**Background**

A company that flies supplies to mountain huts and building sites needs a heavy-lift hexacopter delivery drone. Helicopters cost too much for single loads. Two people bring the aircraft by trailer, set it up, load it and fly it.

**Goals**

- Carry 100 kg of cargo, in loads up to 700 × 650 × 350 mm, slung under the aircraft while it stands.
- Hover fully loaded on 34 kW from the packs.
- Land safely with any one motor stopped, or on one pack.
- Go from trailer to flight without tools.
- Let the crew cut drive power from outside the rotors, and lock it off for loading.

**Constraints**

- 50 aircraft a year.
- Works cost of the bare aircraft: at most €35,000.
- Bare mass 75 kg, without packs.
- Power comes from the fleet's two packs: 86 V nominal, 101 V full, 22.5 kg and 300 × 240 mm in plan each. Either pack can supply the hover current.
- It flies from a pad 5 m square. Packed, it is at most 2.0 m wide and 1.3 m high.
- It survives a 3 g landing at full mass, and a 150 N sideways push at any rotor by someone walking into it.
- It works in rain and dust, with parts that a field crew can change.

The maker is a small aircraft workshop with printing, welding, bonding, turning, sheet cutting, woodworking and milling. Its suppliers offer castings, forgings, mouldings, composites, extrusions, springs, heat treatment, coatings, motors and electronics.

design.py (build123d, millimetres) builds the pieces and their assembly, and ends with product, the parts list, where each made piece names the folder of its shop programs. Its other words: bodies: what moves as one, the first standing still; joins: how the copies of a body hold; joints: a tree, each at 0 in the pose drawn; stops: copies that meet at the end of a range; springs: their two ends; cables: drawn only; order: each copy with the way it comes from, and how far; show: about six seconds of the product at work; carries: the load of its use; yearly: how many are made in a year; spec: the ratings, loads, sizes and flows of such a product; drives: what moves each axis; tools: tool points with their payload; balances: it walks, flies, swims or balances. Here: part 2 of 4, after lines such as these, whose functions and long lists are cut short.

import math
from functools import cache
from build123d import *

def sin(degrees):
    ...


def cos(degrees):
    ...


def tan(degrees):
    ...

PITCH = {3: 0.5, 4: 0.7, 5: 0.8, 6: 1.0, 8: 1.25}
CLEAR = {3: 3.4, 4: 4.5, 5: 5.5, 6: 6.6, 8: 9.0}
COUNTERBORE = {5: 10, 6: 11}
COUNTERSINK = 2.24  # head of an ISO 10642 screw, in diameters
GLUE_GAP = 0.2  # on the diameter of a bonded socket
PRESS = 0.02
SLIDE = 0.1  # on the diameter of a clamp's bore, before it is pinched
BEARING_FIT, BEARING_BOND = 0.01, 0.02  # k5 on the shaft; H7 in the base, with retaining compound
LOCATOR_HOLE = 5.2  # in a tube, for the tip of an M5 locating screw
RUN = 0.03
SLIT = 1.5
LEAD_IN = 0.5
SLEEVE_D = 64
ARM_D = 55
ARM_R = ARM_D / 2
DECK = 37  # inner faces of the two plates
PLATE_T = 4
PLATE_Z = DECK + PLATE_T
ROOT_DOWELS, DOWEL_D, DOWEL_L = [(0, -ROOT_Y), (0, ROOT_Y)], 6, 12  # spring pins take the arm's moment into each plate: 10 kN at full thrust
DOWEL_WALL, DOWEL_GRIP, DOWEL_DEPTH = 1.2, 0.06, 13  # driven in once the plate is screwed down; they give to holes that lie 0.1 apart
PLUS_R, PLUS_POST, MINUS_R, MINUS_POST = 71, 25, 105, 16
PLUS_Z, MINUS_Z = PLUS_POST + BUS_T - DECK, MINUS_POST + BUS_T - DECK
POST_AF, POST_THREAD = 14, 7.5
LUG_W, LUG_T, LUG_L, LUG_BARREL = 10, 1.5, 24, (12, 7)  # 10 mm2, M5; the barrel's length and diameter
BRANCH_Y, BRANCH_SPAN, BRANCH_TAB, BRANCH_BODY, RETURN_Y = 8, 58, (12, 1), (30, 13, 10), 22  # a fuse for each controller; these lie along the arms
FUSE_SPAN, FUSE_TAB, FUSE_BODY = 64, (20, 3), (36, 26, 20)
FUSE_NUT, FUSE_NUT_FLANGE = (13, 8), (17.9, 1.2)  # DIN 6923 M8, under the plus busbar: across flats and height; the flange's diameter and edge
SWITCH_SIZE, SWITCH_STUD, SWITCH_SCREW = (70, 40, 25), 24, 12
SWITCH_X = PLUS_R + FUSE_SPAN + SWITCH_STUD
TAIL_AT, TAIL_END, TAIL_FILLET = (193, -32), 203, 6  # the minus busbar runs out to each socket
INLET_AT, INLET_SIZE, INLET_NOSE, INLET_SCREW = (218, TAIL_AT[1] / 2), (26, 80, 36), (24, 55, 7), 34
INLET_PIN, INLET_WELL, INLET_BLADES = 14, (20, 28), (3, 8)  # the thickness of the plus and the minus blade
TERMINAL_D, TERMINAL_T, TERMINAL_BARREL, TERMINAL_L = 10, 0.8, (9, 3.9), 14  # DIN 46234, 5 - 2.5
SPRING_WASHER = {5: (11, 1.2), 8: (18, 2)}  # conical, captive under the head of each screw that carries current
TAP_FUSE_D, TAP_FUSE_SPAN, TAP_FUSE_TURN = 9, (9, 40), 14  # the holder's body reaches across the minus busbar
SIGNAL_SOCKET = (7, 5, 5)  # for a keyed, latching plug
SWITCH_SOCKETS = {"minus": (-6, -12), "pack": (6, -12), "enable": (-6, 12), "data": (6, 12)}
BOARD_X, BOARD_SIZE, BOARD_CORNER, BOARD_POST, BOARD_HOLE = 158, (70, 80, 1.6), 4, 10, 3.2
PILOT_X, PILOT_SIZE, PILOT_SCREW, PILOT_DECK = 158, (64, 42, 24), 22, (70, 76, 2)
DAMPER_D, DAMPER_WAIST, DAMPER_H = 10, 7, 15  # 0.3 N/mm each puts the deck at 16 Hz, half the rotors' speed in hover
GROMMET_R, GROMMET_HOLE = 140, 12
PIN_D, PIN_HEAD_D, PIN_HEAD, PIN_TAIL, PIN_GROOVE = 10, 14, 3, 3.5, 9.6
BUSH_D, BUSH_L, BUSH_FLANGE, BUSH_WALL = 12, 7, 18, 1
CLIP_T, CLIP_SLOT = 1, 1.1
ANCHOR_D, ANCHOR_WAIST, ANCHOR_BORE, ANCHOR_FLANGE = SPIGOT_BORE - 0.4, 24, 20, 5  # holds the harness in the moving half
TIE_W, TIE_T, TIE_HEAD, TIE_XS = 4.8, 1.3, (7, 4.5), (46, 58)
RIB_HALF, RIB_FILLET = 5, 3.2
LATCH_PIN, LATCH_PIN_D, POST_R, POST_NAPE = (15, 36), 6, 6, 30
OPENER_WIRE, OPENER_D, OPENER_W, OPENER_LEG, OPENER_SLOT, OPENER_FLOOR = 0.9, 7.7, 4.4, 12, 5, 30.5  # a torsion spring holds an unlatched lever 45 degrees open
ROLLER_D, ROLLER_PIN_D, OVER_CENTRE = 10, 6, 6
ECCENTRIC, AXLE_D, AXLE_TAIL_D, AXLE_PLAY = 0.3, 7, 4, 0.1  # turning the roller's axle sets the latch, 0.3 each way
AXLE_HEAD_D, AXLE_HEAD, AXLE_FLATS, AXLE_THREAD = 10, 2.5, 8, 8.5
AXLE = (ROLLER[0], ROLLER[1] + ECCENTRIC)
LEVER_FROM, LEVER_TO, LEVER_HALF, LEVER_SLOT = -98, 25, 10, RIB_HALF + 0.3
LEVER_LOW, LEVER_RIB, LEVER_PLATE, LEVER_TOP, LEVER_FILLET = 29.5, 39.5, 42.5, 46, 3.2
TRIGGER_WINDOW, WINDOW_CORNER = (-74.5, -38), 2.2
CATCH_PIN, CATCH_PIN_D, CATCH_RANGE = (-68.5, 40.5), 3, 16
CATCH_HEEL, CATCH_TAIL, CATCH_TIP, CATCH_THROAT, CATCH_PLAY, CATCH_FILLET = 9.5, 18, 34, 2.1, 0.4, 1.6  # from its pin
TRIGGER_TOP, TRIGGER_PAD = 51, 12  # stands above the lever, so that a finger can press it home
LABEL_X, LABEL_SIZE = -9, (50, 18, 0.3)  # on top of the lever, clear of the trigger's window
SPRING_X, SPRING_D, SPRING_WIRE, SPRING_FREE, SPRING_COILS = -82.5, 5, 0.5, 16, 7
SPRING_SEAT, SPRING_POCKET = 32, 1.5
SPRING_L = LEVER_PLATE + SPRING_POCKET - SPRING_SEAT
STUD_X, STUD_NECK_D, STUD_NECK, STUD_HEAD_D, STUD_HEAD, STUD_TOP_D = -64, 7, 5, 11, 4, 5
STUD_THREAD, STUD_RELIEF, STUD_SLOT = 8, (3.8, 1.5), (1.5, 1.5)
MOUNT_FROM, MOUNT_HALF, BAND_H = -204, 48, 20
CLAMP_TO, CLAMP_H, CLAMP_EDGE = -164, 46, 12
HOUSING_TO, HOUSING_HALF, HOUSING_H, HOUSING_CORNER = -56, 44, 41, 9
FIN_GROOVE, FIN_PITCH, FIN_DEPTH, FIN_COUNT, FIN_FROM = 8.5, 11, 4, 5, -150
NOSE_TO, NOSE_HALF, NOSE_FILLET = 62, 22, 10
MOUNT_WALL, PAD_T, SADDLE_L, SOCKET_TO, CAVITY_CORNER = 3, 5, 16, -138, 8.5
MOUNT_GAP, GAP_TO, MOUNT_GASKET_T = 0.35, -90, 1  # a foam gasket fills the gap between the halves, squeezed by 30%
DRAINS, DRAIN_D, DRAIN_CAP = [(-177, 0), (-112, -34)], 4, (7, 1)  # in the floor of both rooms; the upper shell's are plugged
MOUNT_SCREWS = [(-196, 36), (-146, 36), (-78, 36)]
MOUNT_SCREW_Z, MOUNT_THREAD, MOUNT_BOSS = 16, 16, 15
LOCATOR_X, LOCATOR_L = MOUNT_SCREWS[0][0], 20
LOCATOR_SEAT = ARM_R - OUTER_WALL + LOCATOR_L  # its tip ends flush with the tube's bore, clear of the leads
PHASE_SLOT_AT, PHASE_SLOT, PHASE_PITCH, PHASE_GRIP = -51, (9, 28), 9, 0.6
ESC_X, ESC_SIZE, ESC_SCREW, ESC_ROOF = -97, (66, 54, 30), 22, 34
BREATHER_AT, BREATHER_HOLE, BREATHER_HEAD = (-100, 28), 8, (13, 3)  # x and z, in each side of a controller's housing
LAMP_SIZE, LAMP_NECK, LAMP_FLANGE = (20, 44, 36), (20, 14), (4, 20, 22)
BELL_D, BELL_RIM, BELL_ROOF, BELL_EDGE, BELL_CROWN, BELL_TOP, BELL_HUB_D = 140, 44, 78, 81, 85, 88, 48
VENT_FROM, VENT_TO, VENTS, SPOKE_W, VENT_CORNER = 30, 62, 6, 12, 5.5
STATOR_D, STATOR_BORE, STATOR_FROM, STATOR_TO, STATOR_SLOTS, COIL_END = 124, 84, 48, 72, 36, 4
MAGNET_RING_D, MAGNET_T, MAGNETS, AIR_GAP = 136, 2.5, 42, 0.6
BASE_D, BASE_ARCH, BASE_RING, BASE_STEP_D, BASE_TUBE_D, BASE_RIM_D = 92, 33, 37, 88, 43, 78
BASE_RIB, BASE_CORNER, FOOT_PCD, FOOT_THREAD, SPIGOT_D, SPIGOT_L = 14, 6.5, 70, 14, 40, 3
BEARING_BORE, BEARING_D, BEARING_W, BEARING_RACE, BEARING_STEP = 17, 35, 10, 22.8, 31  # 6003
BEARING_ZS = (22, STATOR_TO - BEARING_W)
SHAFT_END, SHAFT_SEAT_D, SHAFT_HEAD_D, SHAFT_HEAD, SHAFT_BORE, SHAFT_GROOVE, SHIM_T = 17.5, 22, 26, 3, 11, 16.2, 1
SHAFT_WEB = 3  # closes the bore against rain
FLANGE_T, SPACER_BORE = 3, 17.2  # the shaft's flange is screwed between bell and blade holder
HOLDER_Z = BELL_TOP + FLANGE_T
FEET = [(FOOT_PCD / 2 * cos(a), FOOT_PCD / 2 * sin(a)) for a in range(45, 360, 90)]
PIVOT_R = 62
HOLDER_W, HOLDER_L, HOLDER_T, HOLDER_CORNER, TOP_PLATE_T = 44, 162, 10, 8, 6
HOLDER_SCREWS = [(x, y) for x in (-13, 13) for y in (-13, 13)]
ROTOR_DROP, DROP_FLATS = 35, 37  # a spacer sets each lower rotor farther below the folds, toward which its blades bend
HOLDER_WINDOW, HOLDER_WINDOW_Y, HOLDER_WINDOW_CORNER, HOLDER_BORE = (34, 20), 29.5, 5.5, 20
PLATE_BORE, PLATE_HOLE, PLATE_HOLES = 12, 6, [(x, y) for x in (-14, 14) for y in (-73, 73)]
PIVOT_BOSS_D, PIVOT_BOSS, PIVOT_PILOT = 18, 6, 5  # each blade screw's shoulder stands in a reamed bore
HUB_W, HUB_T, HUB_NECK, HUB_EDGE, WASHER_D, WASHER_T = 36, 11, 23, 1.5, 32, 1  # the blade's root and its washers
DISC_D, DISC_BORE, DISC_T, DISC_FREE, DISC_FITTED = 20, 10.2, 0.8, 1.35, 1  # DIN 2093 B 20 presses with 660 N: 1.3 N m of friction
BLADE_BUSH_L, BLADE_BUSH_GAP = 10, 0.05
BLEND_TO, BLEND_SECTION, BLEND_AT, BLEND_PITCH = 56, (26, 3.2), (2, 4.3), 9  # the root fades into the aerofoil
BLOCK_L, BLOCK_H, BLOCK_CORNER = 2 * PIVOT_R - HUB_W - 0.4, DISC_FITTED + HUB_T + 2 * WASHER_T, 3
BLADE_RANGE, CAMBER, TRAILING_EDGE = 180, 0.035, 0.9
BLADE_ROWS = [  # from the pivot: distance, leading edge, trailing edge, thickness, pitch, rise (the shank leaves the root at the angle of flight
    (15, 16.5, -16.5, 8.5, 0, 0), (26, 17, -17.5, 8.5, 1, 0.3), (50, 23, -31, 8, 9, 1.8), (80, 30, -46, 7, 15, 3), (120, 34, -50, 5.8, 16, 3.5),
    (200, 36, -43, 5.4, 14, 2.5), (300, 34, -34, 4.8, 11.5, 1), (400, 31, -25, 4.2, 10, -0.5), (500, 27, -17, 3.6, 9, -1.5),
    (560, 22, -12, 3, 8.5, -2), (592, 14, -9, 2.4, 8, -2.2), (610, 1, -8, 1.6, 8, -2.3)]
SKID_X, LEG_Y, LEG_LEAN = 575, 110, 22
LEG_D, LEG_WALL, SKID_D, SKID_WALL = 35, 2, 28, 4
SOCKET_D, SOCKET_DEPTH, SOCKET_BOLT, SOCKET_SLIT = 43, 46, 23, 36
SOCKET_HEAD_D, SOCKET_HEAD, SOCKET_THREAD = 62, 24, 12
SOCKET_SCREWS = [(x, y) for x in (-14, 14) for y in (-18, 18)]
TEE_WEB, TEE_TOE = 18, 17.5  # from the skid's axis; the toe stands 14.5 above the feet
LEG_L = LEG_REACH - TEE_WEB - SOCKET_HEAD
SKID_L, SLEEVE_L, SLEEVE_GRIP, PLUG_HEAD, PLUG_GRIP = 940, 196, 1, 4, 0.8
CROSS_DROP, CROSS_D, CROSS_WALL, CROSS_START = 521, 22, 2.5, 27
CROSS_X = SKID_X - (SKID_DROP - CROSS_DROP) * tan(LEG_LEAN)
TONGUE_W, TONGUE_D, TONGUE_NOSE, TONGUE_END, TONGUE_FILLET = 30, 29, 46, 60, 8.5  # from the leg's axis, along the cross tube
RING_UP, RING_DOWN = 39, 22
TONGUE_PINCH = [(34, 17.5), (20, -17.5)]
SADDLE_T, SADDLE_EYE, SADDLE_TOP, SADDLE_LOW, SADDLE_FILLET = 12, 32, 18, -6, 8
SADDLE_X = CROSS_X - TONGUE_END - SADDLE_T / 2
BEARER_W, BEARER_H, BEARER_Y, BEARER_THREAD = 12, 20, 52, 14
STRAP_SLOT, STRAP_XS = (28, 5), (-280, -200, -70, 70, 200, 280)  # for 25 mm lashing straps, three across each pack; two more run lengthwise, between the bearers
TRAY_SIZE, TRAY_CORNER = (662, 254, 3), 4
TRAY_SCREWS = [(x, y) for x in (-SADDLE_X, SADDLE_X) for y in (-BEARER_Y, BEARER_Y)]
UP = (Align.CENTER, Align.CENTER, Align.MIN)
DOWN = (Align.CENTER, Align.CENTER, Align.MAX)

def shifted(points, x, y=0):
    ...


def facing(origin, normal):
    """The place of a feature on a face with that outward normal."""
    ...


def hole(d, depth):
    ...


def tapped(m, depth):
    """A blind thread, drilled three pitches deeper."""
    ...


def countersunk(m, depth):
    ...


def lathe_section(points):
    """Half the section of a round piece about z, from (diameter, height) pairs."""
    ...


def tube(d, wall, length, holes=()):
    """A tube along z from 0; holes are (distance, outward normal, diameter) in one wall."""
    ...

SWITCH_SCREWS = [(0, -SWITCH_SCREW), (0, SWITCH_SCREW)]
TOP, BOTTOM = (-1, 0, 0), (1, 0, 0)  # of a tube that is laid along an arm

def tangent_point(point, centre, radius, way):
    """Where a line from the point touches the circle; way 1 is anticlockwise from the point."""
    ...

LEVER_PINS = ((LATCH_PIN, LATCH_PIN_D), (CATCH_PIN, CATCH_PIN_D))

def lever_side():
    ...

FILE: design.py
def trigger_window():
    with BuildSketch() as window:
        with Locations((sum(TRIGGER_WINDOW) / 2, 0)):
            RectangleRounded(TRIGGER_WINDOW[1] - TRIGGER_WINDOW[0], 2 * LEVER_SLOT, WINDOW_CORNER)
    return window.sketch


def make_latch_lever():
    """Drawn about the seam, like the hinge halves."""
    with BuildPart() as lever:
        extrude(lever_side(), LEVER_HALF, both=True)
        with Locations((0, 0, LEVER_PLATE)):
            Box(-2 * LEVER_FROM, 2 * LEVER_SLOT, LEVER_TOP, align=DOWN, mode=Mode.SUBTRACT)
        extrude(trigger_window(), LEVER_TOP, mode=Mode.SUBTRACT)
        with Locations(facing((SPRING_X, 0, LEVER_PLATE), (0, 0, -1))):
            hole(SPRING_D + 0.5, SPRING_POCKET)
        for (x, z), d in LEVER_PINS:
            with Locations(facing((x, LEVER_HALF, z), (0, 1, 0))):
                hole(d - PRESS, 2 * LEVER_HALF)
        with Locations(facing((AXLE[0], LEVER_HALF, AXLE[1]), (0, 1, 0))):
            hole(AXLE_D + AXLE_PLAY, LEVER_HALF)
            hole(AXLE_TAIL_D + AXLE_PLAY, 2 * LEVER_HALF)
    return lever.part


AXLE_NECK, AXLE_END = LEVER_HALF + 0.2, -LEVER_HALF - 6.5
AXLE_OUTSIDE = [(AXLE_TAIL_D - 2 * PITCH[4], AXLE_END), (AXLE_TAIL_D, AXLE_END + PITCH[4]), (AXLE_TAIL_D, -LEVER_SLOT), (AXLE_D, -LEVER_SLOT), (AXLE_D, AXLE_NECK),
                (AXLE_HEAD_D, AXLE_NECK), (AXLE_HEAD_D, AXLE_NECK + AXLE_HEAD)]


def make_roller_axle():
    """Along z, about the lever's middle. Its nut clamps the far cheek against the eccentric's shoulder."""
    with BuildPart() as axle:
        revolve(lathe_section([(0, AXLE_END), *AXLE_OUTSIDE, (0, AXLE_OUTSIDE[-1][1])]))
        with BuildSketch():
            Circle(AXLE_D)
            with Locations((0, ECCENTRIC)):
                Circle(ROLLER_PIN_D / 2, mode=Mode.SUBTRACT)
        extrude(amount=LEVER_SLOT, both=True, mode=Mode.SUBTRACT)
        Box(AXLE_FLATS, 2 * AXLE_HEAD_D, 4 * AXLE_NECK, mode=Mode.INTERSECT)
    return axle.part


def make_latch_label():
    with BuildPart() as label:
        with BuildSketch():
            RectangleRounded(*LABEL_SIZE[:2], 2)
        extrude(amount=LABEL_SIZE[2])
    return label.part


def make_latch_roller():
    with BuildPart() as roller:
        Cylinder(ROLLER_D / 2, 2 * RIB_HALF)
        chamfer(roller.edges().filter_by(GeomType.CIRCLE), LEAD_IN)
        Cylinder((ROLLER_PIN_D + 0.1) / 2, 2 * RIB_HALF, mode=Mode.SUBTRACT)
    return roller.part


CATCH_SEAT = (SPRING_X - CATCH_PIN[0], 0, SPRING_SEAT + 1 - CATCH_PIN[1])


def catch_side():
    """About its pin. The hook lies under the stud's head, the trigger in the lever's window, the spring on its tail."""
    hook, plate = ARM_R + STUD_NECK - CATCH_PIN[1] - CATCH_PLAY, LEVER_PLATE - CATCH_PIN[1]
    nose, low, tail = STUD_X - STUD_NECK_D / 2 - 0.3 - CATCH_PIN[0], ARM_R + 1 - CATCH_PIN[1], CATCH_SEAT[2]
    heel = (plate - CATCH_HEEL * sin(CATCH_RANGE)) / cos(CATCH_RANGE)  # meets the lever when the trigger is pressed home
    pad, top, throat = TRIGGER_WINDOW[1] - WINDOW_CORNER - 0.8 - CATCH_PIN[0], TRIGGER_TOP - CATCH_PIN[1], -1.6
    with BuildSketch(Plane.XZ) as side:
        Polygon((-CATCH_TAIL, tail), (-CATCH_TAIL, low), (nose - 2.5, low), (nose, hook - 1), (nose, hook), (throat, hook), (throat, hook + 2 * CATCH_THROAT),
                (1.5, hook + 2 * CATCH_THROAT), (8.5, -0.5), (CATCH_TIP, -0.5), (CATCH_TIP, plate), (pad + 1.5, plate), (pad - 2, top), (pad - 2 - TRIGGER_PAD, top), (-2, plate + 2.5),
                (-5.5, heel), (-CATCH_HEEL, heel), (-CATCH_HEEL, tail), align=None)
        fillet([side.vertices().sort_by_distance((x, z, 0))[0] for x, z in ((-CATCH_HEEL, tail), (-5.5, heel), (pad - 2, top))], CATCH_FILLET)
        with Locations((throat, hook + CATCH_THROAT)):
            Circle(CATCH_THROAT, mode=Mode.SUBTRACT)
    return side.sketch


def make_safety_catch():
    with BuildPart() as catch:
        extrude(catch_side(), RIB_HALF, both=True)
        with Locations(facing((0, RIB_HALF, 0), (0, 1, 0))):
            hole(CATCH_PIN_D + AXLE_PLAY, 2 * RIB_HALF)
        with Locations(CATCH_SEAT):
            hole(SPRING_D + 0.5, 1)
    return catch.part


def make_catch_spring():
    return tube(SPRING_D, SPRING_WIRE, SPRING_L)


STUD_OUTSIDE = [(5 - 2 * PITCH[5], -STUD_THREAD), (5, PITCH[5] - STUD_THREAD), (5, -STUD_RELIEF[1]), (STUD_RELIEF[0], -STUD_RELIEF[1]), (STUD_RELIEF[0], 0), (STUD_NECK_D, 0),
                (STUD_NECK_D, STUD_NECK - LEAD_IN), (STUD_NECK_D + 2 * LEAD_IN, STUD_NECK), (STUD_HEAD_D, STUD_NECK), (STUD_HEAD_D, STUD_NECK + 1), (STUD_TOP_D, STUD_NECK + STUD_HEAD)]


def make_catch_stud():
    with BuildPart() as stud:
        revolve(lathe_section([(0, -STUD_THREAD), *STUD_OUTSIDE, (0, STUD_NECK + STUD_HEAD)]))
        with Locations((0, 0, STUD_NECK + STUD_HEAD)):
            Box(STUD_SLOT[0], STUD_HEAD_D, STUD_SLOT[1], align=DOWN, mode=Mode.SUBTRACT)
    return stud.part


# ---------------------------------------------------------------- motor mount and motor
def mount_plan():
    with BuildSketch() as plan:
        Rectangle(-MOUNT_FROM, 2 * MOUNT_HALF, align=(Align.MAX, Align.CENTER))
        Circle(MOUNT_HALF)
        Rectangle(NOSE_TO, 2 * NOSE_HALF, align=(Align.MIN, Align.CENTER))
        fillet([v for v in plan.vertices() if 1 < v.X < MOUNT_HALF], NOSE_FILLET)
    return plan.sketch


def span(x0, x1, half, corner):
    """A rounded rectangle from x0 to x1, about the x axis."""
    with Locations(((x0 + x1) / 2, 0)):
        RectangleRounded(x1 - x0, 2 * half, corner)


def rounded_in(radius):
    """Rounds the sketch's convex corners, as a cutter leaves them in a pocket."""
    offset(amount=-radius, mode=Mode.REPLACE)
    offset(amount=radius, mode=Mode.REPLACE)


MOUNT_HOLES = [(x, side * y) for x, y in MOUNT_SCREWS for side in (1, -1)]
ESC_HOLES = [(ESC_X - ESC_SCREW, 0), (ESC_X + ESC_SCREW, 0)]
BREATHERS = [facing((BREATHER_AT[0], side * HOUSING_HALF, BREATHER_AT[1]), (0, side, 0)) for side in (1, -1)]
FIN_ROWS = [(k - (FIN_COUNT - 1) / 2) * FIN_PITCH for k in range(FIN_COUNT)]


def housing_plan():
    half = [(MOUNT_FROM, -MOUNT_HALF), (CLAMP_TO, -MOUNT_HALF), (CLAMP_TO + HOUSING_CORNER, -HOUSING_HALF), (HOUSING_TO, -HOUSING_HALF)]
    with BuildSketch() as plan:
        Polygon(*half, *[(x, -y) for x, y in reversed(half)], align=None)
        fillet([v for v in plan.vertices() if v.X > CLAMP_TO + 1], HOUSING_CORNER)
    return plan.sketch


def fin_grooves():
    """They leave cooling fins over the controller."""
    with BuildSketch() as grooves:
        with Locations(*[((FIN_FROM + HOUSING_TO + FIN_PITCH) / 2, y) for y in FIN_ROWS]):
            SlotCenterToCenter(HOUSING_TO + FIN_PITCH - FIN_FROM, FIN_GROOVE)
    return grooves.sketch


def phase_slot():
    with BuildSketch() as slot:
        with Locations((PHASE_SLOT_AT, 0)):
            SlotOverall(PHASE_SLOT[1], PHASE_SLOT[0], rotation=90)
    return slot.sketch


def mount_rooms():
    """The shell's pockets, each as a sketch with its depth: two between the saddles, one for the controller, one under the motor."""
    inside, rooms = HOUSING_HALF - MOUNT_WALL, []
    for end, depth in ((SOCKET_TO - SADDLE_L, ESC_ROOF), (CLAMP_TO - MOUNT_WALL, HOUSING_H)):
        with BuildSketch() as room:
            span(MOUNT_FROM + SADDLE_L, end, inside, CAVITY_CORNER)
        rooms.append((room.sketch, depth))
    for end, half, depth in ((HOUSING_TO - MOUNT_WALL, inside, ESC_ROOF), (0, MOUNT_HALF - MOUNT_WALL, BAND_H - PAD_T)):
        with BuildSketch() as room:
            with Locations((end, 0)):
                Rectangle(end - SOCKET_TO, 2 * half, align=(Align.MAX, Align.CENTER))
            if depth < BAND_H:
                Circle(half)
                Rectangle(NOSE_TO - MOUNT_WALL, 2 * (NOSE_HALF - MOUNT_WALL), align=(Align.MIN, Align.CENTER))
            with Locations(*[(x, y + math.copysign(MOUNT_BOSS, y)) for x, y in MOUNT_HOLES[-2:]]):
                SlotCenterToCenter(2 * MOUNT_BOSS, MOUNT_BOSS, rotation=90, mode=Mode.SUBTRACT)
            rounded_in(CAVITY_CORNER)
        rooms.append((room.sketch, depth))
    return rooms


def make_mount_shell():
    """One of two equal halves that clamp the arm between them; each holds one controller and carries one motor."""
    with BuildPart() as shell:
        extrude(mount_plan(), BAND_H)
        extrude(housing_plan(), HOUSING_H, dir=(0, 0, 1))
        with BuildSketch(Plane.YZ.offset(MOUNT_FROM)):
            Rectangle(2 * MOUNT_HALF, CLAMP_H, align=(Align.CENTER, Align.MIN))
        extrude(amount=CLAMP_TO - MOUNT_FROM)
        with BuildSketch(Plane.YZ.offset(MOUNT_FROM)) as rounding:
            Rectangle(2 * MOUNT_HALF, CLAMP_H, align=(Align.CENTER, Align.MIN))
            fillet(rounding.vertices().group_by(Axis.Y)[-1], CLAMP_EDGE)
        extrude(amount=NOSE_TO - MOUNT_FROM, mode=Mode.INTERSECT)
        extrude(fin_grooves().moved(Pos(0, 0, HOUSING_H)), FIN_DEPTH, dir=(0, 0, -1), mode=Mode.SUBTRACT)
        for room, depth in mount_rooms():
            extrude(room, depth, dir=(0, 0, 1), mode=Mode.SUBTRACT)
        with Locations(facing((MOUNT_FROM, 0, 0), (-1, 0, 0))):
            hole(ARM_D, SOCKET_TO + 1 - MOUNT_FROM)
        with Locations((GAP_TO, 0, 0)):  # the halves stand apart along the tube, so that the screws squeeze it
            Box(-MOUNT_FROM, 2 * MOUNT_HALF, 2 * MOUNT_GAP, align=(Align.MAX, Align.CENTER, Align.CENTER), mode=Mode.SUBTRACT)
        with Locations((NOSE_TO, 0, 0)):
            Box(4 * MOUNT_WALL, LAMP_NECK[0] + 0.2, LAMP_NECK[1] + 0.2, mode=Mode.SUBTRACT)
        with BuildSketch(Plane.XY.offset(BAND_H)):  # motor pad
            Circle(SPIGOT_D / 2)
            with Locations(*FEET):
                Circle(CLEAR[6] / 2)
            add(phase_slot())
        extrude(amount=-PAD_T, mode=Mode.SUBTRACT)
        with Locations(*[(x, y, CLAMP_H) for x, y in MOUNT_SCREWS]):
            hole(COUNTERBORE[6], CLAMP_H - MOUNT_SCREW_Z)
            hole(CLEAR[6], CLAMP_H)
        with Locations(*[facing((x, -y, 0), (0, 0, -1)) for x, y in MOUNT_SCREWS]):
            tapped(6, MOUNT_THREAD)
        with Locations((LOCATOR_X, 0, CLAMP_H)):
            hole(COUNTERBORE[5], CLAMP_H - LOCATOR_SEAT)
            hole(5, CLAMP_H)
        with Locations(*[(x, y, HOUSING_H) for x, y in ESC_HOLES]):
            hole(CLEAR[4], HOUSING_H)
        with Locations(*[(x, y, CLAMP_H) for x, y in DRAINS]):
            hole(DRAIN_D, CLAMP_H)
        with Locations(*BREATHERS):
            hole(BREATHER_HOLE, 2 * MOUNT_WALL)
    return shell.part


def make_mount_gasket():
    """Lies between the shells' walls on one side of the tube."""
    with BuildPart() as gasket:
        with BuildSketch():
            with Locations((MOUNT_FROM, ARM_R)):
                Rectangle(GAP_TO - MOUNT_FROM, MOUNT_HALF - ARM_R, align=(Align.MIN, Align.MIN))
            for room, _ in mount_rooms():
                add(room, mode=Mode.SUBTRACT)
            with Locations((SOCKET_TO, 0)):
                Rectangle(-SOCKET_TO, 2 * (MOUNT_HALF - MOUNT_WALL - CAVITY_CORNER), align=(Align.MIN, Align.CENTER), mode=Mode.SUBTRACT)
            with Locations(*MOUNT_SCREWS):
                Circle(CLEAR[6] / 2, mode=Mode.SUBTRACT)
        extrude(amount=MOUNT_GASKET_T / 2, both=True)
    return gasket.part


def sectors(inner, outer, count, rib, corner, first):
    """Windows between radial ribs."""
    with BuildSketch() as windows:
        Circle(outer)
        Circle(inner, mode=Mode.SUBTRACT)
        with PolarLocations(0, count, first):
            Rectangle(2 * outer, rib, align=(Align.MIN, Align.CENTER), mode=Mode.SUBTRACT)
        fillet(windows.vertices(), corner)
    return windows.sketch


BASE_OUTSIDE = [(SPIGOT_D - 0.05 - 2 * LEAD_IN, BAND_H - SPIGOT_L), (SPIGOT_D - 0.05, BAND_H - SPIGOT_L + LEAD_IN), (SPIGOT_D - 0.05, BAND_H), (BASE_D, BAND_H), (BASE_D, BASE_RING),
                (BASE_STEP_D, BASE_RING), (BASE_STEP_D, STATOR_FROM), (STATOR_BORE - 0.05, STATOR_FROM), (STATOR_BORE - 0.05, STATOR_TO - LEAD_IN), (STATOR_BORE - 0.05 - 2 * LEAD_IN, STATOR_TO)]
SEAT_D, JOURNAL_D = BEARING_D + BEARING_BOND, BEARING_BORE + BEARING_FIT
BASE_INSIDE = [(SEAT_D + 2 * LEAD_IN, STATOR_TO), (SEAT_D, STATOR_TO - LEAD_IN), (SEAT_D, BEARING_ZS[1]), (BEARING_STEP, BEARING_ZS[1]), (BEARING_STEP, BEARING_ZS[0] + BEARING_W),
               (SEAT_D, BEARING_ZS[0] + BEARING_W), (SEAT_D, BAND_H - SPIGOT_L + LEAD_IN), (SEAT_D + 2 * LEAD_IN, BAND_H - SPIGOT_L)]


def base_arches():
    return sectors(BASE_TUBE_D / 2, BASE_D, len(FEET), BASE_RIB, BASE_CORNER, 45)


def base_vents():
    return sectors(BASE_TUBE_D / 2, BASE_RIM_D / 2, len(FEET), BASE_RIB, BASE_CORNER, 45)


def make_motor_base():
    with BuildPart() as base:
        revolve(lathe_section(BASE_OUTSIDE + BASE_INSIDE))  # seats for two bearings 6003-2RS, clearance C3
        extrude(base_arches(), BASE_ARCH, dir=(0, 0, 1), mode=Mode.SUBTRACT)
        extrude(base_vents(), STATOR_TO, dir=(0, 0, 1), mode=Mode.SUBTRACT)
        with Locations(*[facing((x, y, BAND_H), (0, 0, -1)) for x, y in FEET]):
            tapped(6, FOOT_THREAD)
    return base.part


BELL_OUTSIDE = [(BELL_D, BELL_RIM), (BELL_D, BELL_EDGE - 1), (BELL_D - 2, BELL_EDGE), (BELL_HUB_D, BELL_CROWN), (BELL_HUB_D, BELL_TOP)]
BELL_INSIDE = [(SHAFT_SEAT_D + 2 * LEAD_IN, BELL_TOP), (SHAFT_SEAT_D, BELL_TOP - LEAD_IN), (SHAFT_SEAT_D, BELL_ROOF), (MAGNET_RING_D - 4, BELL_ROOF), (MAGNET_RING_D - 4, STATOR_TO), (MAGNET_RING_D, STATOR_TO),
               (MAGNET_RING_D, BELL_RIM + LEAD_IN), (MAGNET_RING_D + 2 * LEAD_IN, BELL_RIM)]


def bell_vents():
    return sectors(VENT_FROM, VENT_TO, VENTS, SPOKE_W, VENT_CORNER, 30)


def make_motor_bell():
    with BuildPart() as bell:
        revolve(lathe_section(BELL_OUTSIDE + BELL_INSIDE))
        extrude(bell_vents(), BELL_TOP, dir=(0, 0, 1), mode=Mode.SUBTRACT)
        with Locations(*[(x, y, BELL_TOP) for x, y in HOLDER_SCREWS]):
            hole(5, BELL_TOP - BELL_ROOF)
    return bell.part


SHAFT_CLIP_Z = BEARING_ZS[0] - SHIM_T - CLIP_T
SHAFT_OUTSIDE = [(JOURNAL_D - 2 * LEAD_IN, SHAFT_END), (JOURNAL_D, SHAFT_END + LEAD_IN), (JOURNAL_D, STATOR_TO), (SHAFT_SEAT_D + 2 * PRESS - 2 * LEAD_IN, STATOR_TO),
                 (SHAFT_SEAT_D + 2 * PRESS, STATOR_TO + 3 * LEAD_IN), (SHAFT_SEAT_D + 2 * PRESS, BELL_TOP), (BELL_HUB_D, BELL_TOP), (BELL_HUB_D, HOLDER_Z), (SHAFT_HEAD_D - 0.05, HOLDER_Z),
                 (SHAFT_HEAD_D - 0.05, HOLDER_Z + SHAFT_HEAD - LEAD_IN), (SHAFT_HEAD_D - 0.05 - 2 * LEAD_IN, HOLDER_Z + SHAFT_HEAD)]


SHAFT_BORE_TIP = HOLDER_Z + SHAFT_HEAD - SHAFT_WEB


def make_motor_shaft():
    """The holder's four screws clamp its flange to the bell; its head centres the holder, or a lower rotor's spacer."""
    with BuildPart() as shaft:
        revolve(lathe_section([(SHAFT_BORE, SHAFT_END), *SHAFT_OUTSIDE, (0, HOLDER_Z + SHAFT_HEAD), (0, SHAFT_BORE_TIP), (SHAFT_BORE, SHAFT_BORE_TIP - 0.3 * SHAFT_BORE)]))
        with Locations(*[(x, y, HOLDER_Z) for x, y in HOLDER_SCREWS]):
            hole(CLEAR[5], FLANGE_T)
        with BuildSketch(Plane.XY.offset(SHAFT_CLIP_Z + CLIP_T)):  # groove for a DIN 471 circlip 17 x 1
            Circle(BEARING_BORE)
            Circle(SHAFT_GROOVE / 2, mode=Mode.SUBTRACT)
        extrude(amount=-CLIP_SLOT, mode=Mode.SUBTRACT)
    return shaft.part


SPACER_L = BEARING_ZS[1] - BEARING_ZS[0] - BEARING_W


def make_bearing_spacer():
    """As long as the base's step: it backs the upper inner ring while the shaft is pressed in, so that no force crosses the balls."""
    return tube(SHAFT_SEAT_D, (SHAFT_SEAT_D - SPACER_BORE) / 2, SPACER_L)


# ---------------------------------------------------------------- rotor
PIVOTS = [(0, PIVOT_R), (0, -PIVOT_R)]


def holder_plan():
    with BuildSketch() as plan:
        RectangleRounded(HOLDER_W, HOLDER_L, HOLDER_CORNER)
        with Locations(*HOLDER_SCREWS):
            Circle(CLEAR[5] / 2, mode=Mode.SUBTRACT)
    return plan.sketch


def holder_block():
    with BuildSketch(Plane.XY.offset(HOLDER_T)) as block:
        RectangleRounded(HOLDER_W, BLOCK_L, BLOCK_CORNER)
    return block.sketch

def holder_windows():
    with BuildSketch() as windows:
        with Locations((0, HOLDER_WINDOW_Y), (0, -HOLDER_WINDOW_Y)):
            RectangleRounded(*HOLDER_WINDOW, HOLDER_WINDOW_CORNER)
    return windows.sketch


def make_blade_holder():
    """The ends of its middle block stop the blades."""
    with BuildPart() as holder:
        extrude(holder_plan(), HOLDER_T)
        extrude(holder_block(), BLOCK_H)
        extrude(holder_windows(), HOLDER_T + BLOCK_H, mode=Mode.SUBTRACT)
        with Locations((0, 0, HOLDER_T + BLOCK_H)):
            hole(HOLDER_BORE, HOLDER_T + BLOCK_H)
            with Locations(*HOLDER_SCREWS):
                hole(CLEAR[5], BLOCK_H)
        Cylinder(SHAFT_HEAD_D / 2, SHAFT_HEAD + 0.5, align=UP, mode=Mode.SUBTRACT)
        with Locations(*PIVOTS):
            Cylinder(PIVOT_BOSS_D / 2, PIVOT_BOSS, align=DOWN)
        with Locations(*[(x, y, HOLDER_T) for x, y in PIVOTS]):
            hole(PIN_D, PIVOT_PILOT)
            hole(8, HOLDER_T + PIVOT_BOSS)
    return holder.part


def make_holder_plate():
    with BuildPart() as plate:
        extrude(holder_plan(), TOP_PLATE_T)
        for d, points in ((PLATE_BORE, [(0, 0)]), (PIN_D + RUN, PIVOTS), (PLATE_HOLE, PLATE_HOLES)):
            with Locations(*[(x, y, TOP_PLATE_T) for x, y in points]):
                hole(d, TOP_PLATE_T)
    return plate.part


def make_rotor_spacer():
    """Stands on a lower motor's shaft, whose head centres it; its own head centres the blade holder."""
    head, top = SHAFT_HEAD_D - 0.05, ROTOR_DROP + SHAFT_HEAD
    with BuildPart() as spacer:
        revolve(lathe_section([(HOLDER_BORE, SHAFT_HEAD + 0.5), (SHAFT_HEAD_D, SHAFT_HEAD + 0.5), (SHAFT_HEAD_D, 0), (BELL_HUB_D, 0), (BELL_HUB_D, ROTOR_DROP),
                               (head, ROTOR_DROP), (head, top - LEAD_IN), (head - 2 * LEAD_IN, top), (HOLDER_BORE, top)]))
        Box(DROP_FLATS, DROP_FLATS, 4 * ROTOR_DROP, mode=Mode.INTERSECT)
        with Locations(*[(x, y, ROTOR_DROP) for x, y in HOLDER_SCREWS]):
            hole(CLEAR[5], ROTOR_DROP)
    return spacer.part


def blade_stations(count=30):
    """The blade's rows at stations that close up toward root and tip, on curves that never overshoot them."""
    rates = [[(v - u) / (b[0] - a[0]) for u, v in zip(a, b)] for a, b in zip(BLADE_ROWS, BLADE_ROWS[1:])]
    slopes = [rates[0], *([2 * p * q / (p + q) if p * q > 0 else 0 for p, q in zip(a, b)] for a, b in zip(rates, rates[1:])), rates[-1]]
    root, tip, stations = BLADE_ROWS[0][0], BLADE_ROWS[-1][0], []
    for i in range(count):
        share = i / (count - 1)
        x = root + (tip - root) * (0.2 * share + 0.4 * (1 - cos(180 * share)))
        k = max(j for j in range(len(rates)) if BLADE_ROWS[j][0] <= x)
        step = BLADE_ROWS[k + 1][0] - BLADE_ROWS[k][0]
        t = (x - BLADE_ROWS[k][0]) / step
        stations.append([(1 + 2 * t) * (1 - t) ** 2 * a + t * (1 - t) ** 2 * step * p + t * t * (3 - 2 * t) * b + t * t * (t - 1) * step * q
                         for a, b, p, q in zip(BLADE_ROWS[k], BLADE_ROWS[k + 1], slopes[k], slopes[k + 1])])
    return stations


def camber_line(u, lead, trail, pitch, rise):
    """(y, z) at a share u of the chord; the leading edge lies toward +y."""
    y = lead - u * (lead - trail)
    return y, rise + y * tan(pitch) + 4 * CAMBER * (lead - trail) * u * (1 - u) * min(pitch / 5, 1)


def aerofoil(x, lead, trail, thickness, pitch, rise):
    """A cambered NACA section with a blunt trailing edge."""
    points = []
    for k in range(-8, 9):
        u = 1 - cos(90 * k / 8)
        half = 5 * (thickness - TRAILING_EDGE / 3) * (0.2969 * math.sqrt(u) - 0.126 * u - 0.3516 * u**2 + 0.2843 * u**3 - 0.1036 * u**4) + u * TRAILING_EDGE / 2
        y, z = camber_line(u, lead, trail, pitch, rise)
        points.append((x, y, z + math.copysign(half, k)))
    return Face(Wire([Edge.make_spline(points, parameters=list(range(len(points)))), Edge.make_line(points[-1], points[0])]))


@cache
def make_anticlockwise_blade():
    """A propeller maker's blade of solid carbon laminate; the fibres run through the neck and round the bush."""
    with BuildPart() as blade:
        with BuildSketch(Plane.YZ):
            RectangleRounded(HUB_W, HUB_T, HUB_EDGE)
        extrude(amount=HUB_NECK)
        Cylinder(HUB_W / 2, HUB_T)
        with BuildSketch(Plane.YZ.offset(HUB_NECK)):
            RectangleRounded(HUB_W, HUB_T, HUB_EDGE)
        with BuildSketch(Plane.YZ.offset(BLEND_TO)):
            with Locations(BLEND_AT):
                RectangleRounded(*BLEND_SECTION, HUB_EDGE, rotation=BLEND_PITCH)
        loft()
        loft([aerofoil(*row) for row in blade_stations()])
        Cylinder((BUSH_D + BLADE_BUSH_GAP) / 2, HUB_T, mode=Mode.SUBTRACT)
    return blade.part


def make_clockwise_blade():
    with BuildPart() as blade:
        add(make_anticlockwise_blade())
        mirror(about=Plane.XZ, mode=Mode.REPLACE)
    return blade.part


# ---------------------------------------------------------------- landing gear
FORE, AFT = (0, -1, 0), (0, 1, 0)
CLAMP_REACH = (CROSS_DROP - PLATE_Z) / cos(LEG_LEAN)
LEG_BOLTS = [(z, side, CLEAR[6]) for z in (SOCKET_BOLT, LEG_L - SOCKET_BOLT) for side in (FORE, AFT)] + [(SOCKET_HEAD + LEG_L - CLAMP_REACH, AFT, LOCATOR_HOLE)]
SKID_HOLES = [(SKID_L / 2 + y, TOP, 6) for y in (-LEG_Y, LEG_Y)]


def make_leg():
    return tube(LEG_D, LEG_WALL, LEG_L, LEG_BOLTS)


def make_skid():
    return tube(SKID_D, SKID_WALL, SKID_L, SKID_HOLES)


def make_cross_tube():
    return tube(CROSS_D, CROSS_WALL, 2 * (CROSS_X - CROSS_START))


def make_foot_sleeve():
    return tube(SLEEVE_D, (SLEEVE_D - SKID_D + SLEEVE_GRIP) / 2, SLEEVE_L)


def leg_socket(mouth, way):
    """(diameter, z) of the bore for a leg's end, from its mouth inward."""
    d = LEG_D + SLIDE
    return [(d + 2 * LEAD_IN, mouth), (d, mouth + way * LEAD_IN), (d, mouth + way * SOCKET_DEPTH)]


SOCKET_RISE = math.ceil(SOCKET_HEAD_D / 2 * tan(LEG_LEAN))
SOCKET_MOUTH = -SOCKET_HEAD - SOCKET_DEPTH
SOCKET_OUTSIDE = [(SOCKET_HEAD_D, SOCKET_RISE), (SOCKET_HEAD_D, 4 - SOCKET_HEAD), (SOCKET_D, -SOCKET_HEAD), (SOCKET_D, SOCKET_MOUTH + 1), (SOCKET_D - 2, SOCKET_MOUTH)]
SOCKET_FACE = Rot(0, LEG_LEAN, 0)  # the lower plate's underside, seen from the leg


def make_leg_socket():
    """The leg runs down z; the slanted face, through the origin, lies against the lower plate."""
    with BuildPart() as socket:
        revolve(lathe_section([(0, SOCKET_RISE), *SOCKET_OUTSIDE, *leg_socket(SOCKET_MOUTH, 1), (0, -SOCKET_HEAD)]))
        split(bisect_by=Plane(SOCKET_FACE), keep=Keep.BOTTOM)
        with Locations(*[SOCKET_FACE * Pos(x, y) for x, y in SOCKET_SCREWS]):
            tapped(6, SOCKET_THREAD)
        with Locations(facing((0, SOCKET_D / 2, -SOCKET_HEAD - SOCKET_BOLT), AFT)):
            hole(CLEAR[6], SOCKET_D)
        with Locations((0, 0, SOCKET_MOUTH)):  # the leg's bolt pinches it shut
            Box(SOCKET_D, SLIT, SOCKET_SLIT, align=UP, mode=Mode.SUBTRACT)
    return socket.part


TEE_MOUTH = TEE_WEB + SOCKET_DEPTH
TEE_OUTSIDE = [(SOCKET_D, -TEE_TOE - 1), (SOCKET_D, TEE_MOUTH - 1), (SOCKET_D - 2, TEE_MOUTH)]


def tee_side():
    """The toe is round about the skid, and widens to the socket."""
    shoulder = (SOCKET_D / 2 + 1, TEE_WEB)
    x, z = tangent_point(shoulder, (0, 0), TEE_TOE, -1)
    with BuildSketch(Plane.XZ) as side:
        with BuildLine():
            Polyline((x, z), shoulder, (shoulder[0], TEE_MOUTH), (-shoulder[0], TEE_MOUTH), (-shoulder[0], TEE_WEB), (-x, z))
            ThreePointArc((-x, z), (0, -TEE_TOE), (x, z))
        make_face()
    return side.sketch


def make_skid_tee():
    """Origin on the skid's axis, which runs along y; the leg comes down z. A screw in the socket's floor draws the skid up into its bore."""
    with BuildPart() as tee:
        revolve(lathe_section([(0, TEE_OUTSIDE[0][1]), *TEE_OUTSIDE, *leg_socket(TEE_MOUTH, -1), (0, TEE_WEB)]))
        extrude(tee_side(), SOCKET_D, both=True, mode=Mode.INTERSECT)
        for z, d in ((0, SKID_D + SLIDE), (TEE_WEB + SOCKET_BOLT, CLEAR[6])):
            with Locations(facing((0, SOCKET_D / 2, z), AFT)):
                hole(d, SOCKET_D)
        with Locations((0, 0, TEE_WEB)):
            hole(CLEAR[6], TEE_WEB)
        with Locations((0, 0, TEE_MOUTH)):  # the leg's bolt pinches it shut
            Box(SOCKET_D, SLIT, SOCKET_SLIT, align=DOWN, mode=Mode.SUBTRACT)
    return tee.part


CROSS_WAY = (-cos(LEG_LEAN), 0, sin(LEG_LEAN))  # the cross tube's direction, seen from the leg


def on_tongue(along, up):
    """(x, z) in the tray clamp of a point along and above the cross tube."""
    return -along * cos(LEG_LEAN) + up * sin(LEG_LEAN), along * sin(LEG_LEAN) + up * cos(LEG_LEAN)


def tray_clamp_plan():
    with BuildSketch() as plan:
        Circle(SOCKET_D / 2)
        Rectangle(TONGUE_END + 2, TONGUE_W, align=(Align.MAX, Align.CENTER))
        fillet([v for v in plan.vertices() if -SOCKET_D / 2 < v.X < 0], TONGUE_FILLET)
    return plan.sketch


def tray_clamp_side():
    r, half = SOCKET_D / 2, TONGUE_W / 2 + 1
    with BuildSketch(Plane.XZ) as side:
        Polygon((r + 1, RING_UP), ((RING_UP * sin(LEG_LEAN) - TONGUE_NOSE) / cos(LEG_LEAN), RING_UP), on_tongue(TONGUE_NOSE, -half), (-r, -RING_DOWN), (r + 1, -RING_DOWN), align=None)
    return side.sketch


def make_tray_clamp():
    """The leg runs along z. One slit and two screws clamp both the leg and the cross tube; a third screw stands in a hole of the leg."""
    half = TONGUE_W / 2
    with BuildPart() as clamp:
        extrude(tray_clamp_plan(), RING_UP + RING_DOWN, both=True)
        extrude(tray_clamp_side(), SOCKET_D, both=True, mode=Mode.INTERSECT)
        with Locations(facing(Vector(CROSS_WAY) * TONGUE_END, CROSS_WAY)):
            Cylinder(TONGUE_D / 2, TONGUE_END - TONGUE_NOSE, align=DOWN)
            hole(CROSS_D + SLIDE, TONGUE_END - CROSS_START)
        Cylinder((LEG_D + SLIDE) / 2, 4 * RING_UP, mode=Mode.SUBTRACT)
        with Locations(facing((0, SOCKET_D / 2, 0), AFT)):
            hole(5, SOCKET_D / 2)  # locating screw
        Box(2 * TONGUE_END, SLIT, 4 * RING_UP, align=(Align.MAX, Align.CENTER, Align.CENTER), mode=Mode.SUBTRACT)
        with Locations(*[facing((x, half, z), AFT) for x, z in (on_tongue(*p) for p in TONGUE_PINCH)]):
            hole(CLEAR[5], half)
            hole(5, TONGUE_W)
    return clamp.part


def make_tray_saddle():
    """Lies flat: x runs fore and aft, y up from the cross tubes."""
    seat = BEARER_Y + BEARER_W
    with BuildPart() as saddle:
        with BuildSketch() as flat:
            Polygon((-LEG_Y, SADDLE_LOW), (LEG_Y, SADDLE_LOW), (LEG_Y, -SADDLE_LOW), (seat, SADDLE_TOP), (-seat, SADDLE_TOP), (-LEG_Y, -SADDLE_LOW), align=None)
            with Locations((-LEG_Y, 0), (LEG_Y, 0)):
                Circle(SADDLE_EYE / 2)
            fillet([v for v in flat.vertices() if seat < abs(v.X) < LEG_Y], SADDLE_FILLET)
            with Locations((-LEG_Y, 0), (LEG_Y, 0)):
                Circle((CROSS_D + GLUE_GAP) / 2, mode=Mode.SUBTRACT)
        extrude(amount=SADDLE_T)
        with Locations(*[facing((x, SADDLE_TOP, SADDLE_T / 2), (0, 1, 0)) for x in (-BEARER_Y, BEARER_Y)]):
            tapped(4, BEARER_THREAD)
    return saddle.part


def strap_slots():
    with BuildSketch(Plane.XZ) as slots:
        with Locations(*[(x, 0) for x in STRAP_XS]):
            SlotOverall(*STRAP_SLOT)
    return slots.sketch


def make_tray_bearer():
    with BuildPart() as bearer:
        Box(TRAY_SIZE[0], BEARER_W, BEARER_H)
        extrude(strap_slots(), BEARER_W, both=True, mode=Mode.SUBTRACT)
        with Locations((-SADDLE_X, 0, BEARER_H / 2), (SADDLE_X, 0, BEARER_H / 2)):
            hole(CLEAR[4], BEARER_H)
    return bearer.part


def make_tray():
    with BuildPart() as tray:
        with BuildSketch():
            RectangleRounded(*TRAY_SIZE[:2], TRAY_CORNER)
        extrude(amount=-TRAY_SIZE[2])
        with Locations(*TRAY_SCREWS):
            countersunk(4, TRAY_SIZE[2])
    return tray.part


# ---------------------------------------------------------------- standard parts
CAP_HEAD = {3: (5.5, 2.5), 4: (7, 3), 5: (8.5, 4), 6: (10, 5), 8: (13, 6)}  # head, key
BUTTON_HEAD = {3: (5.7, 1.65, 2), 4: (7.6, 2.2, 2.5), 5: (9.5, 2.75, 3), 6: (10.5, 3.3, 4)}  # head, height, key


def screw(m, length, head, key):
    """A screw from the (diameter, height) pairs of its head."""
    top = head[-1][1]
    with BuildPart() as part:
        revolve(lathe_section([(0, -length), (m - 1.2 * PITCH[m], -length), (m, 0.6 * PITCH[m] - length), *head, (0, top)]))
        with BuildSketch(Plane.XY.offset(top)):
            RegularPolygon(key / 2, 6, major_radius=False)
        extrude(amount=-0.45 * key, mode=Mode.SUBTRACT)
    return part.part


def make_cap_screw(m, length):
    d, key = CAP_HEAD[m]
    return screw(m, length, [(m, 0), (d, 0), (d, 0.9 * m), (0.9 * d, m)], key)


def make_terminal_screw(m, length):
    """A cap screw with a captive conical washer, drawn pressed flat; the length is counted from the head."""
    (d, key), (washer, t) = CAP_HEAD[m], SPRING_WASHER[m]
    return screw(m, length - t, [(m, 0), (washer, 0), (washer, t), (d, t), (d, t + 0.9 * m), (0.9 * d, t + m)], key)


def make_button_screw(m, length):
    d, k, key = BUTTON_HEAD[m]
    return screw(m, length, [(m, 0), (d, 0), (d, 0.15 * k), (0.8 * d, 0.65 * k), (0.5 * d, k)], key)


def make_countersunk_screw(m, length):
    return screw(m, length, [(m, (1 - COUNTERSINK) * m / 2), (COUNTERSINK * m, 0)], 2.5)


def make_set_screw(m, length):
    return screw(m, length, [(m, -0.6 * PITCH[m]), (m - 1.2 * PITCH[m], 0)], m / 2)


SHOULDER_L = TOP_PLATE_T + BLOCK_H + PIVOT_PILOT


def make_shoulder_screw():  # ISO 7379, 10 x 25, M8; the shoulder's end lies on z = 0
    return screw(8, 13, [(8, -2.8), (6.25, -2.8), (6.25, 0), (PIN_D - RUN, 0), (PIN_D - RUN, SHOULDER_L), (16, SHOULDER_L), (16, SHOULDER_L + 6.4), (14.8, SHOULDER_L + 7)], 5)


def make_lock_nut(m):  # ISO 10511
    flats, body, height = {4: (7, 3.2, 5), 6: (10, 5.2, 7)}[m]
    with BuildPart() as nut:
        with BuildSketch():
            RegularPolygon(flats / 2, 6, major_radius=False)
        extrude(amount=body)
        Cylinder(0.45 * flats, height, align=UP)
        Cylinder(m / 2, height, align=UP, mode=Mode.SUBTRACT)
    return nut.part


def make_fuse_nut():
    """Teeth under its flange keep it from turning while the screw is tightened from above; they are left off"""
    (flats, height), (flange, edge) = FUSE_NUT, FUSE_NUT_FLANGE
    with BuildPart() as nut:
        with BuildSketch():
            RegularPolygon(flats / 2, 6, major_radius=False)
        extrude(amount=height)
        revolve(lathe_section([(0, 0), (flange, 0), (flange, edge), (flats - 1, 2 * edge), (0, 2 * edge)]))
        Cylinder(8 / 2, height, align=UP, mode=Mode.SUBTRACT)
    return nut.part


def make_dowel(d, length=2 * LEVER_HALF):
    with BuildPart() as dowel:
        Cylinder(d / 2, length, align=UP)
        chamfer(dowel.edges().filter_by(GeomType.CIRCLE), 0.1 * d)
    return dowel.part


def make_spring_pin():  # ISO 8752, as it sits in its hole
    d = DOWEL_D + DOWEL_GRIP
    with BuildPart() as pin:
        revolve(lathe_section([(d - 2 * DOWEL_WALL, 0), (d - 0.8, 0), (d, 1.2), (d, DOWEL_L - 1.2), (d - 0.8, DOWEL_L), (d - 2 * DOWEL_WALL, DOWEL_L)]))
        Box(0.4, d, DOWEL_L, align=(Align.CENTER, Align.MIN, Align.MIN), mode=Mode.SUBTRACT)
    return pin.part


def make_cable_tie():
    """Drawn tight: round the anchor's open waist, and from its lips over the sleeve of the harness."""
    lip, sleeve = ANCHOR_WAIST / 2, ANCHOR_BORE / 2
    leave = math.degrees(math.acos(sleeve / lip))
    x, y = sleeve * cos(leave), sleeve * sin(leave)
    with BuildSketch() as loop:
        with BuildLine():
            ThreePointArc((-lip, 0), (0, -lip), (lip, 0))
            Line((lip, 0), (x, y))
            ThreePointArc((x, y), (0, sleeve), (-x, y))
            Line((-x, y), (-lip, 0))
        make_face()
    with BuildPart() as tie:
        with BuildSketch():
            offset(loop.sketch, TIE_T)
            Rectangle(TIE_HEAD[0], lip + TIE_HEAD[1], align=(Align.CENTER, Align.MAX))
            add(loop.sketch, mode=Mode.SUBTRACT)
        extrude(amount=TIE_W / 2, both=True)
    return tie.part


def make_drain_plug():
    (d, height), stem = DRAIN_CAP, DRAIN_D + 0.3
    with BuildPart() as plug:
        revolve(lathe_section([(0, height), (d - 1, height), (d, 0), (stem, 0), (stem, -4), (stem - 1, -5), (0, -5)]))
    return plug.part


def make_ring(d, bore, height):
    return tube(d, (d - bore) / 2, height)


def bearing_ring(half):
    """From half its section, up to the middle of its width."""
    with BuildPart() as ring:
        revolve(lathe_section(half + [(d, BEARING_W - z) for d, z in reversed(half)]))
    return ring.part


def make_bearing_outer():
    return bearing_ring([(BEARING_RACE, 0.3), (BEARING_STEP - 1, 0.3), (BEARING_STEP - 1, 0), (BEARING_D - 0.6, 0), (BEARING_D, 0.3)])


def make_bearing_inner():
    return bearing_ring([(BEARING_BORE, 0.3), (BEARING_BORE + 0.6, 0), (BEARING_RACE, 0)])


def make_fold_bush():
    with BuildPart() as bush:
        revolve(lathe_section([(PIN_D, BUSH_WALL - BUSH_L), (BUSH_D + 2 * PRESS, BUSH_WALL - BUSH_L), (BUSH_D + 2 * PRESS, 0), (BUSH_FLANGE, 0), (BUSH_FLANGE, BUSH_WALL), (PIN_D, BUSH_WALL)]))
    return bush.part


def make_circlip(groove, width, lug, gap):  # DIN 471, sprung into its groove
    inner = groove / 2
    with BuildPart() as clip:
        with BuildSketch():
            with Locations((0, 0.2 * width)):
                Circle(inner + 0.8 * width)
            Rectangle(gap + 2 * lug, inner + lug, align=(Align.CENTER, Align.MAX))
            Circle(inner + lug, mode=Mode.INTERSECT)
            Circle(inner, mode=Mode.SUBTRACT)
            Rectangle(gap, inner + lug, align=(Align.CENTER, Align.MAX), mode=Mode.SUBTRACT)
        extrude(amount=CLIP_T)
    return clip.part


def make_disc_spring():  # drawn unloaded
    with BuildPart() as disc:
        revolve(lathe_section([(DISC_D, 0), (DISC_D, DISC_T), (DISC_BORE, DISC_FREE), (DISC_BORE, DISC_FREE - DISC_T)]))
    return disc.part


OPENER_TIPS = [(LATCH_PIN[0] - OPENER_LEG, side * (OPENER_W / 2 - 0.6), z) for side, z in ((-1, OPENER_FLOOR + OPENER_WIRE / 2), (1, LEVER_PLATE - OPENER_WIRE / 2))]


def make_lever_spring():
    """Drawn about the seam, its coils as a plain ring: one leg on the floor of the post's slot, one under the lever."""
    with BuildPart() as spring:
        with BuildSketch(Plane.XZ):
            with Locations(LATCH_PIN):
                Circle((OPENER_D + OPENER_WIRE) / 2 + 0.05)
                Circle((OPENER_D - OPENER_WIRE) / 2 - 0.05, mode=Mode.SUBTRACT)
        extrude(amount=OPENER_W / 2, both=True)
        for (x, y, z), way in zip(OPENER_TIPS, (1, -1)):
            u, w = tangent_point((x, z), LATCH_PIN, OPENER_D / 2, way)
            with Locations(facing((x, y, z), (u - x, 0, w - z))):
                Cylinder(OPENER_WIRE / 2, math.hypot(u - x, w - z), align=UP)
    return spring.part


def make_eye_bolt():  # DIN 580 M8
    with BuildPart() as bolt:
        revolve(lathe_section([(0, -13), (6.5, -13), (8, -12.2), (8, 0), (20, 0), (20, 2.7), (4.5, 6), (0, 6)]))
        with Locations(Location((0, 0, 18), (90, 0, 0))):
            Torus(14, 4)
    return bolt.part


def make_tube_plug():
    bore = SKID_D - 2 * SKID_WALL
    with BuildPart() as plug:
        revolve(lathe_section([(0, PLUG_HEAD), (SKID_D - 2, PLUG_HEAD), (SKID_D, PLUG_HEAD - 1), (SKID_D, 0), (bore + PLUG_GRIP, 0), (bore + PLUG_GRIP, -11), (bore - 1, -13), (0, -13)]))
    return plug.part


def make_grommet():
    with BuildPart() as grommet:
        revolve(lathe_section([(8, -2), (GROMMET_HOLE, -2), (GROMMET_HOLE + 1.5, -0.5), (GROMMET_HOLE + 1.5, 0), (GROMMET_HOLE, 0), (GROMMET_HOLE, PLATE_T), (16, PLATE_T), (16, PLATE_T + 1.5), (8, PLATE_T + 1.5)]))
    return grommet.part


def make_breather():
    (d, height), neck = BREATHER_HEAD, BREATHER_HOLE
    with BuildPart() as breather:
        revolve(lathe_section([(0, height), (d - 4, height), (d, height - 2), (d, 0), (neck, 0), (neck, -MOUNT_WALL), (neck + 1.2, -MOUNT_WALL),
                               (neck + 1.2, -MOUNT_WALL - 0.5), (neck - 1, -MOUNT_WALL - 2), (neck - 3, -MOUNT_WALL - 2), (neck - 3, 0), (0, 0)]))
    return breather.part


def make_insulator(height):
    with BuildPart() as post:
        with BuildSketch():
            RegularPolygon(POST_AF / 2, 6, major_radius=False)
        extrude(amount=height)
        with Locations(facing((0, 0, height), (0, 0, 1)), facing((0, 0, 0), (0, 0, -1))):
            hole(5, POST_THREAD)
    return post.part


def make_board_standoff():
    with BuildPart() as post:
        with BuildSketch():
            RegularPolygon(5.5 / 2, 6, major_radius=False)
        extrude(amount=BOARD_POST)
        Cylinder(3 / 2, 6, align=DOWN)
        with Locations((0, 0, BOARD_POST)):
            hole(3, 6)
    return post.part


def make_damper():
    with BuildPart() as damper:
        revolve(lathe_section([(0, 0), (DAMPER_D, 0), (DAMPER_D, 2), (DAMPER_WAIST, 5), (DAMPER_WAIST, DAMPER_H - 7), (DAMPER_D, DAMPER_H - 4), (DAMPER_D, DAMPER_H), (0, DAMPER_H)]))
        Cylinder(4 / 2, 6, align=DOWN)
        with Locations((0, 0, DAMPER_H)):
            hole(4, 5)
    return damper.part


def make_ring_terminal():
    start, d = TERMINAL_BARREL
    with BuildPart() as terminal:
        with BuildSketch():
            Circle(TERMINAL_D / 2)
            Rectangle(start + 2, d - 1.5, align=(Align.MIN, Align.CENTER))
            Circle(5.3 / 2, mode=Mode.SUBTRACT)
        extrude(amount=TERMINAL_T)
        with Locations(facing((start, 0, d / 2 + 0.05), (1, 0, 0))):
            Cylinder(d / 2, TERMINAL_L - start, align=UP)
    return terminal.part


def make_tap_fuse():
    """An insulated fuse holder on an eyelet; its lead leaves the far end."""
    start, end = TAP_FUSE_SPAN
    with BuildPart() as holder:
        with BuildSketch():
            Circle(TERMINAL_D / 2)
            Rectangle(start + 2, 5, align=(Align.MIN, Align.CENTER))
            Circle(5.3 / 2, mode=Mode.SUBTRACT)
        extrude(amount=TERMINAL_T)
        with Locations(facing((start, 0, TAP_FUSE_D / 2 + 0.05), (1, 0, 0))):
            Cylinder(TAP_FUSE_D / 2, end - start, align=UP)
    return holder.part


def make_cable_lug():
    length, d = LUG_BARREL
    with BuildPart() as lug:
        with BuildSketch():
            Circle(LUG_W / 2)
            Rectangle(LUG_L - length + 2, d - 1, align=(Align.MIN, Align.CENTER))
            Circle(5.3 / 2, mode=Mode.SUBTRACT)
        extrude(amount=LUG_T)
        with Locations(facing((LUG_L - length, 0, d / 2 + 0.05), (1, 0, 0))):
            Cylinder(d / 2, length, align=UP)
    return lug.part


BRANCH_POST_H, BRANCH_POST_SCREWS = PLUS_Z + DECK, [(0, BRANCH_Y), (0, -BRANCH_Y)]


def make_fuse_post():
    with BuildPart() as post:
        with BuildSketch():
            RectangleRounded(POST_AF, POST_AF + 2 * BRANCH_Y, 4)
        extrude(amount=BRANCH_POST_H)
        with Locations(*[facing((x, y, z), (0, 0, side)) for x, y in BRANCH_POST_SCREWS for z, side in ((BRANCH_POST_H, 1), (0, -1))]):
            hole(5, POST_THREAD)
    return post.part


# ---------------------------------------------------------------- bought units
def case(size, screws=(), face=0, sockets=(), corner=3):
    """A unit's case, standing on z = 0, with M4 holes 8 deep in its base (face 0) or its top (face 1), and signal sockets in its top."""
    with BuildPart() as unit:
        with BuildSketch():
            RectangleRounded(*size[:2], corner)
        extrude(amount=size[2])
        chamfer(unit.edges().group_by(Axis.Z)[face - 1], 1)
        if screws:
            with Locations(*[facing((x, y, face * size[2]), (0, 0, 2 * face - 1)) for x, y in screws]):
                hole(4, 8)
        if sockets:
            with Locations(*[(x, y, size[2]) for x, y in sockets]):
                Box(*SIGNAL_SOCKET, align=DOWN, mode=Mode.SUBTRACT)
    return unit.part


def case_threads(size, screws, face=0):
    return [thread(4, (x, y, face * size[2]), (x, y, size[2] - 8 if face else 8)) for x, y in screws]


def thread(m, start, end, male=False, pitch=None):
    return {"male": male, "d": m, "pitch": pitch or PITCH[m], "from": list(start), "to": list(end)}


SWITCH_TOP = PLUS_Z + DECK
PILOT_SCREWS = [(-PILOT_SCREW, 0), (PILOT_SCREW, 0)]
ESC_SCREWS = shifted(ESC_HOLES, -ESC_X)


def make_battery_switch():
    with BuildPart() as switch:
        add(case(SWITCH_SIZE, SWITCH_SCREWS, sockets=SWITCH_SOCKETS.values()))
        with Locations((-SWITCH_STUD, 0, SWITCH_TOP), (SWITCH_STUD, 0, SWITCH_TOP)):
            Cylinder(FUSE_TAB[0] / 2, SWITCH_TOP - SWITCH_SIZE[2], align=DOWN)
            hole(8, 12)
    return switch.part


def make_fuse(span, tab, body, m):
    with BuildPart() as fuse:
        with BuildSketch():
            RectangleRounded(span + tab[0], tab[0], 2)
            with Locations((-span / 2, 0), (span / 2, 0)):
                Circle(CLEAR[m] / 2, mode=Mode.SUBTRACT)
        extrude(amount=tab[1])
        with Locations((0, 0, -3)):
            add(case(body))
    return fuse.part


INLET_PLUS = (SWITCH_X + SWITCH_STUD - INLET_AT[0], -INLET_AT[1], SWITCH_TOP)  # where each blade is screwed, on its underside
INLET_MINUS = (TAIL_AT[0] - INLET_AT[0], TAIL_AT[1] - INLET_AT[1], MINUS_POST - INLET_BLADES[1])
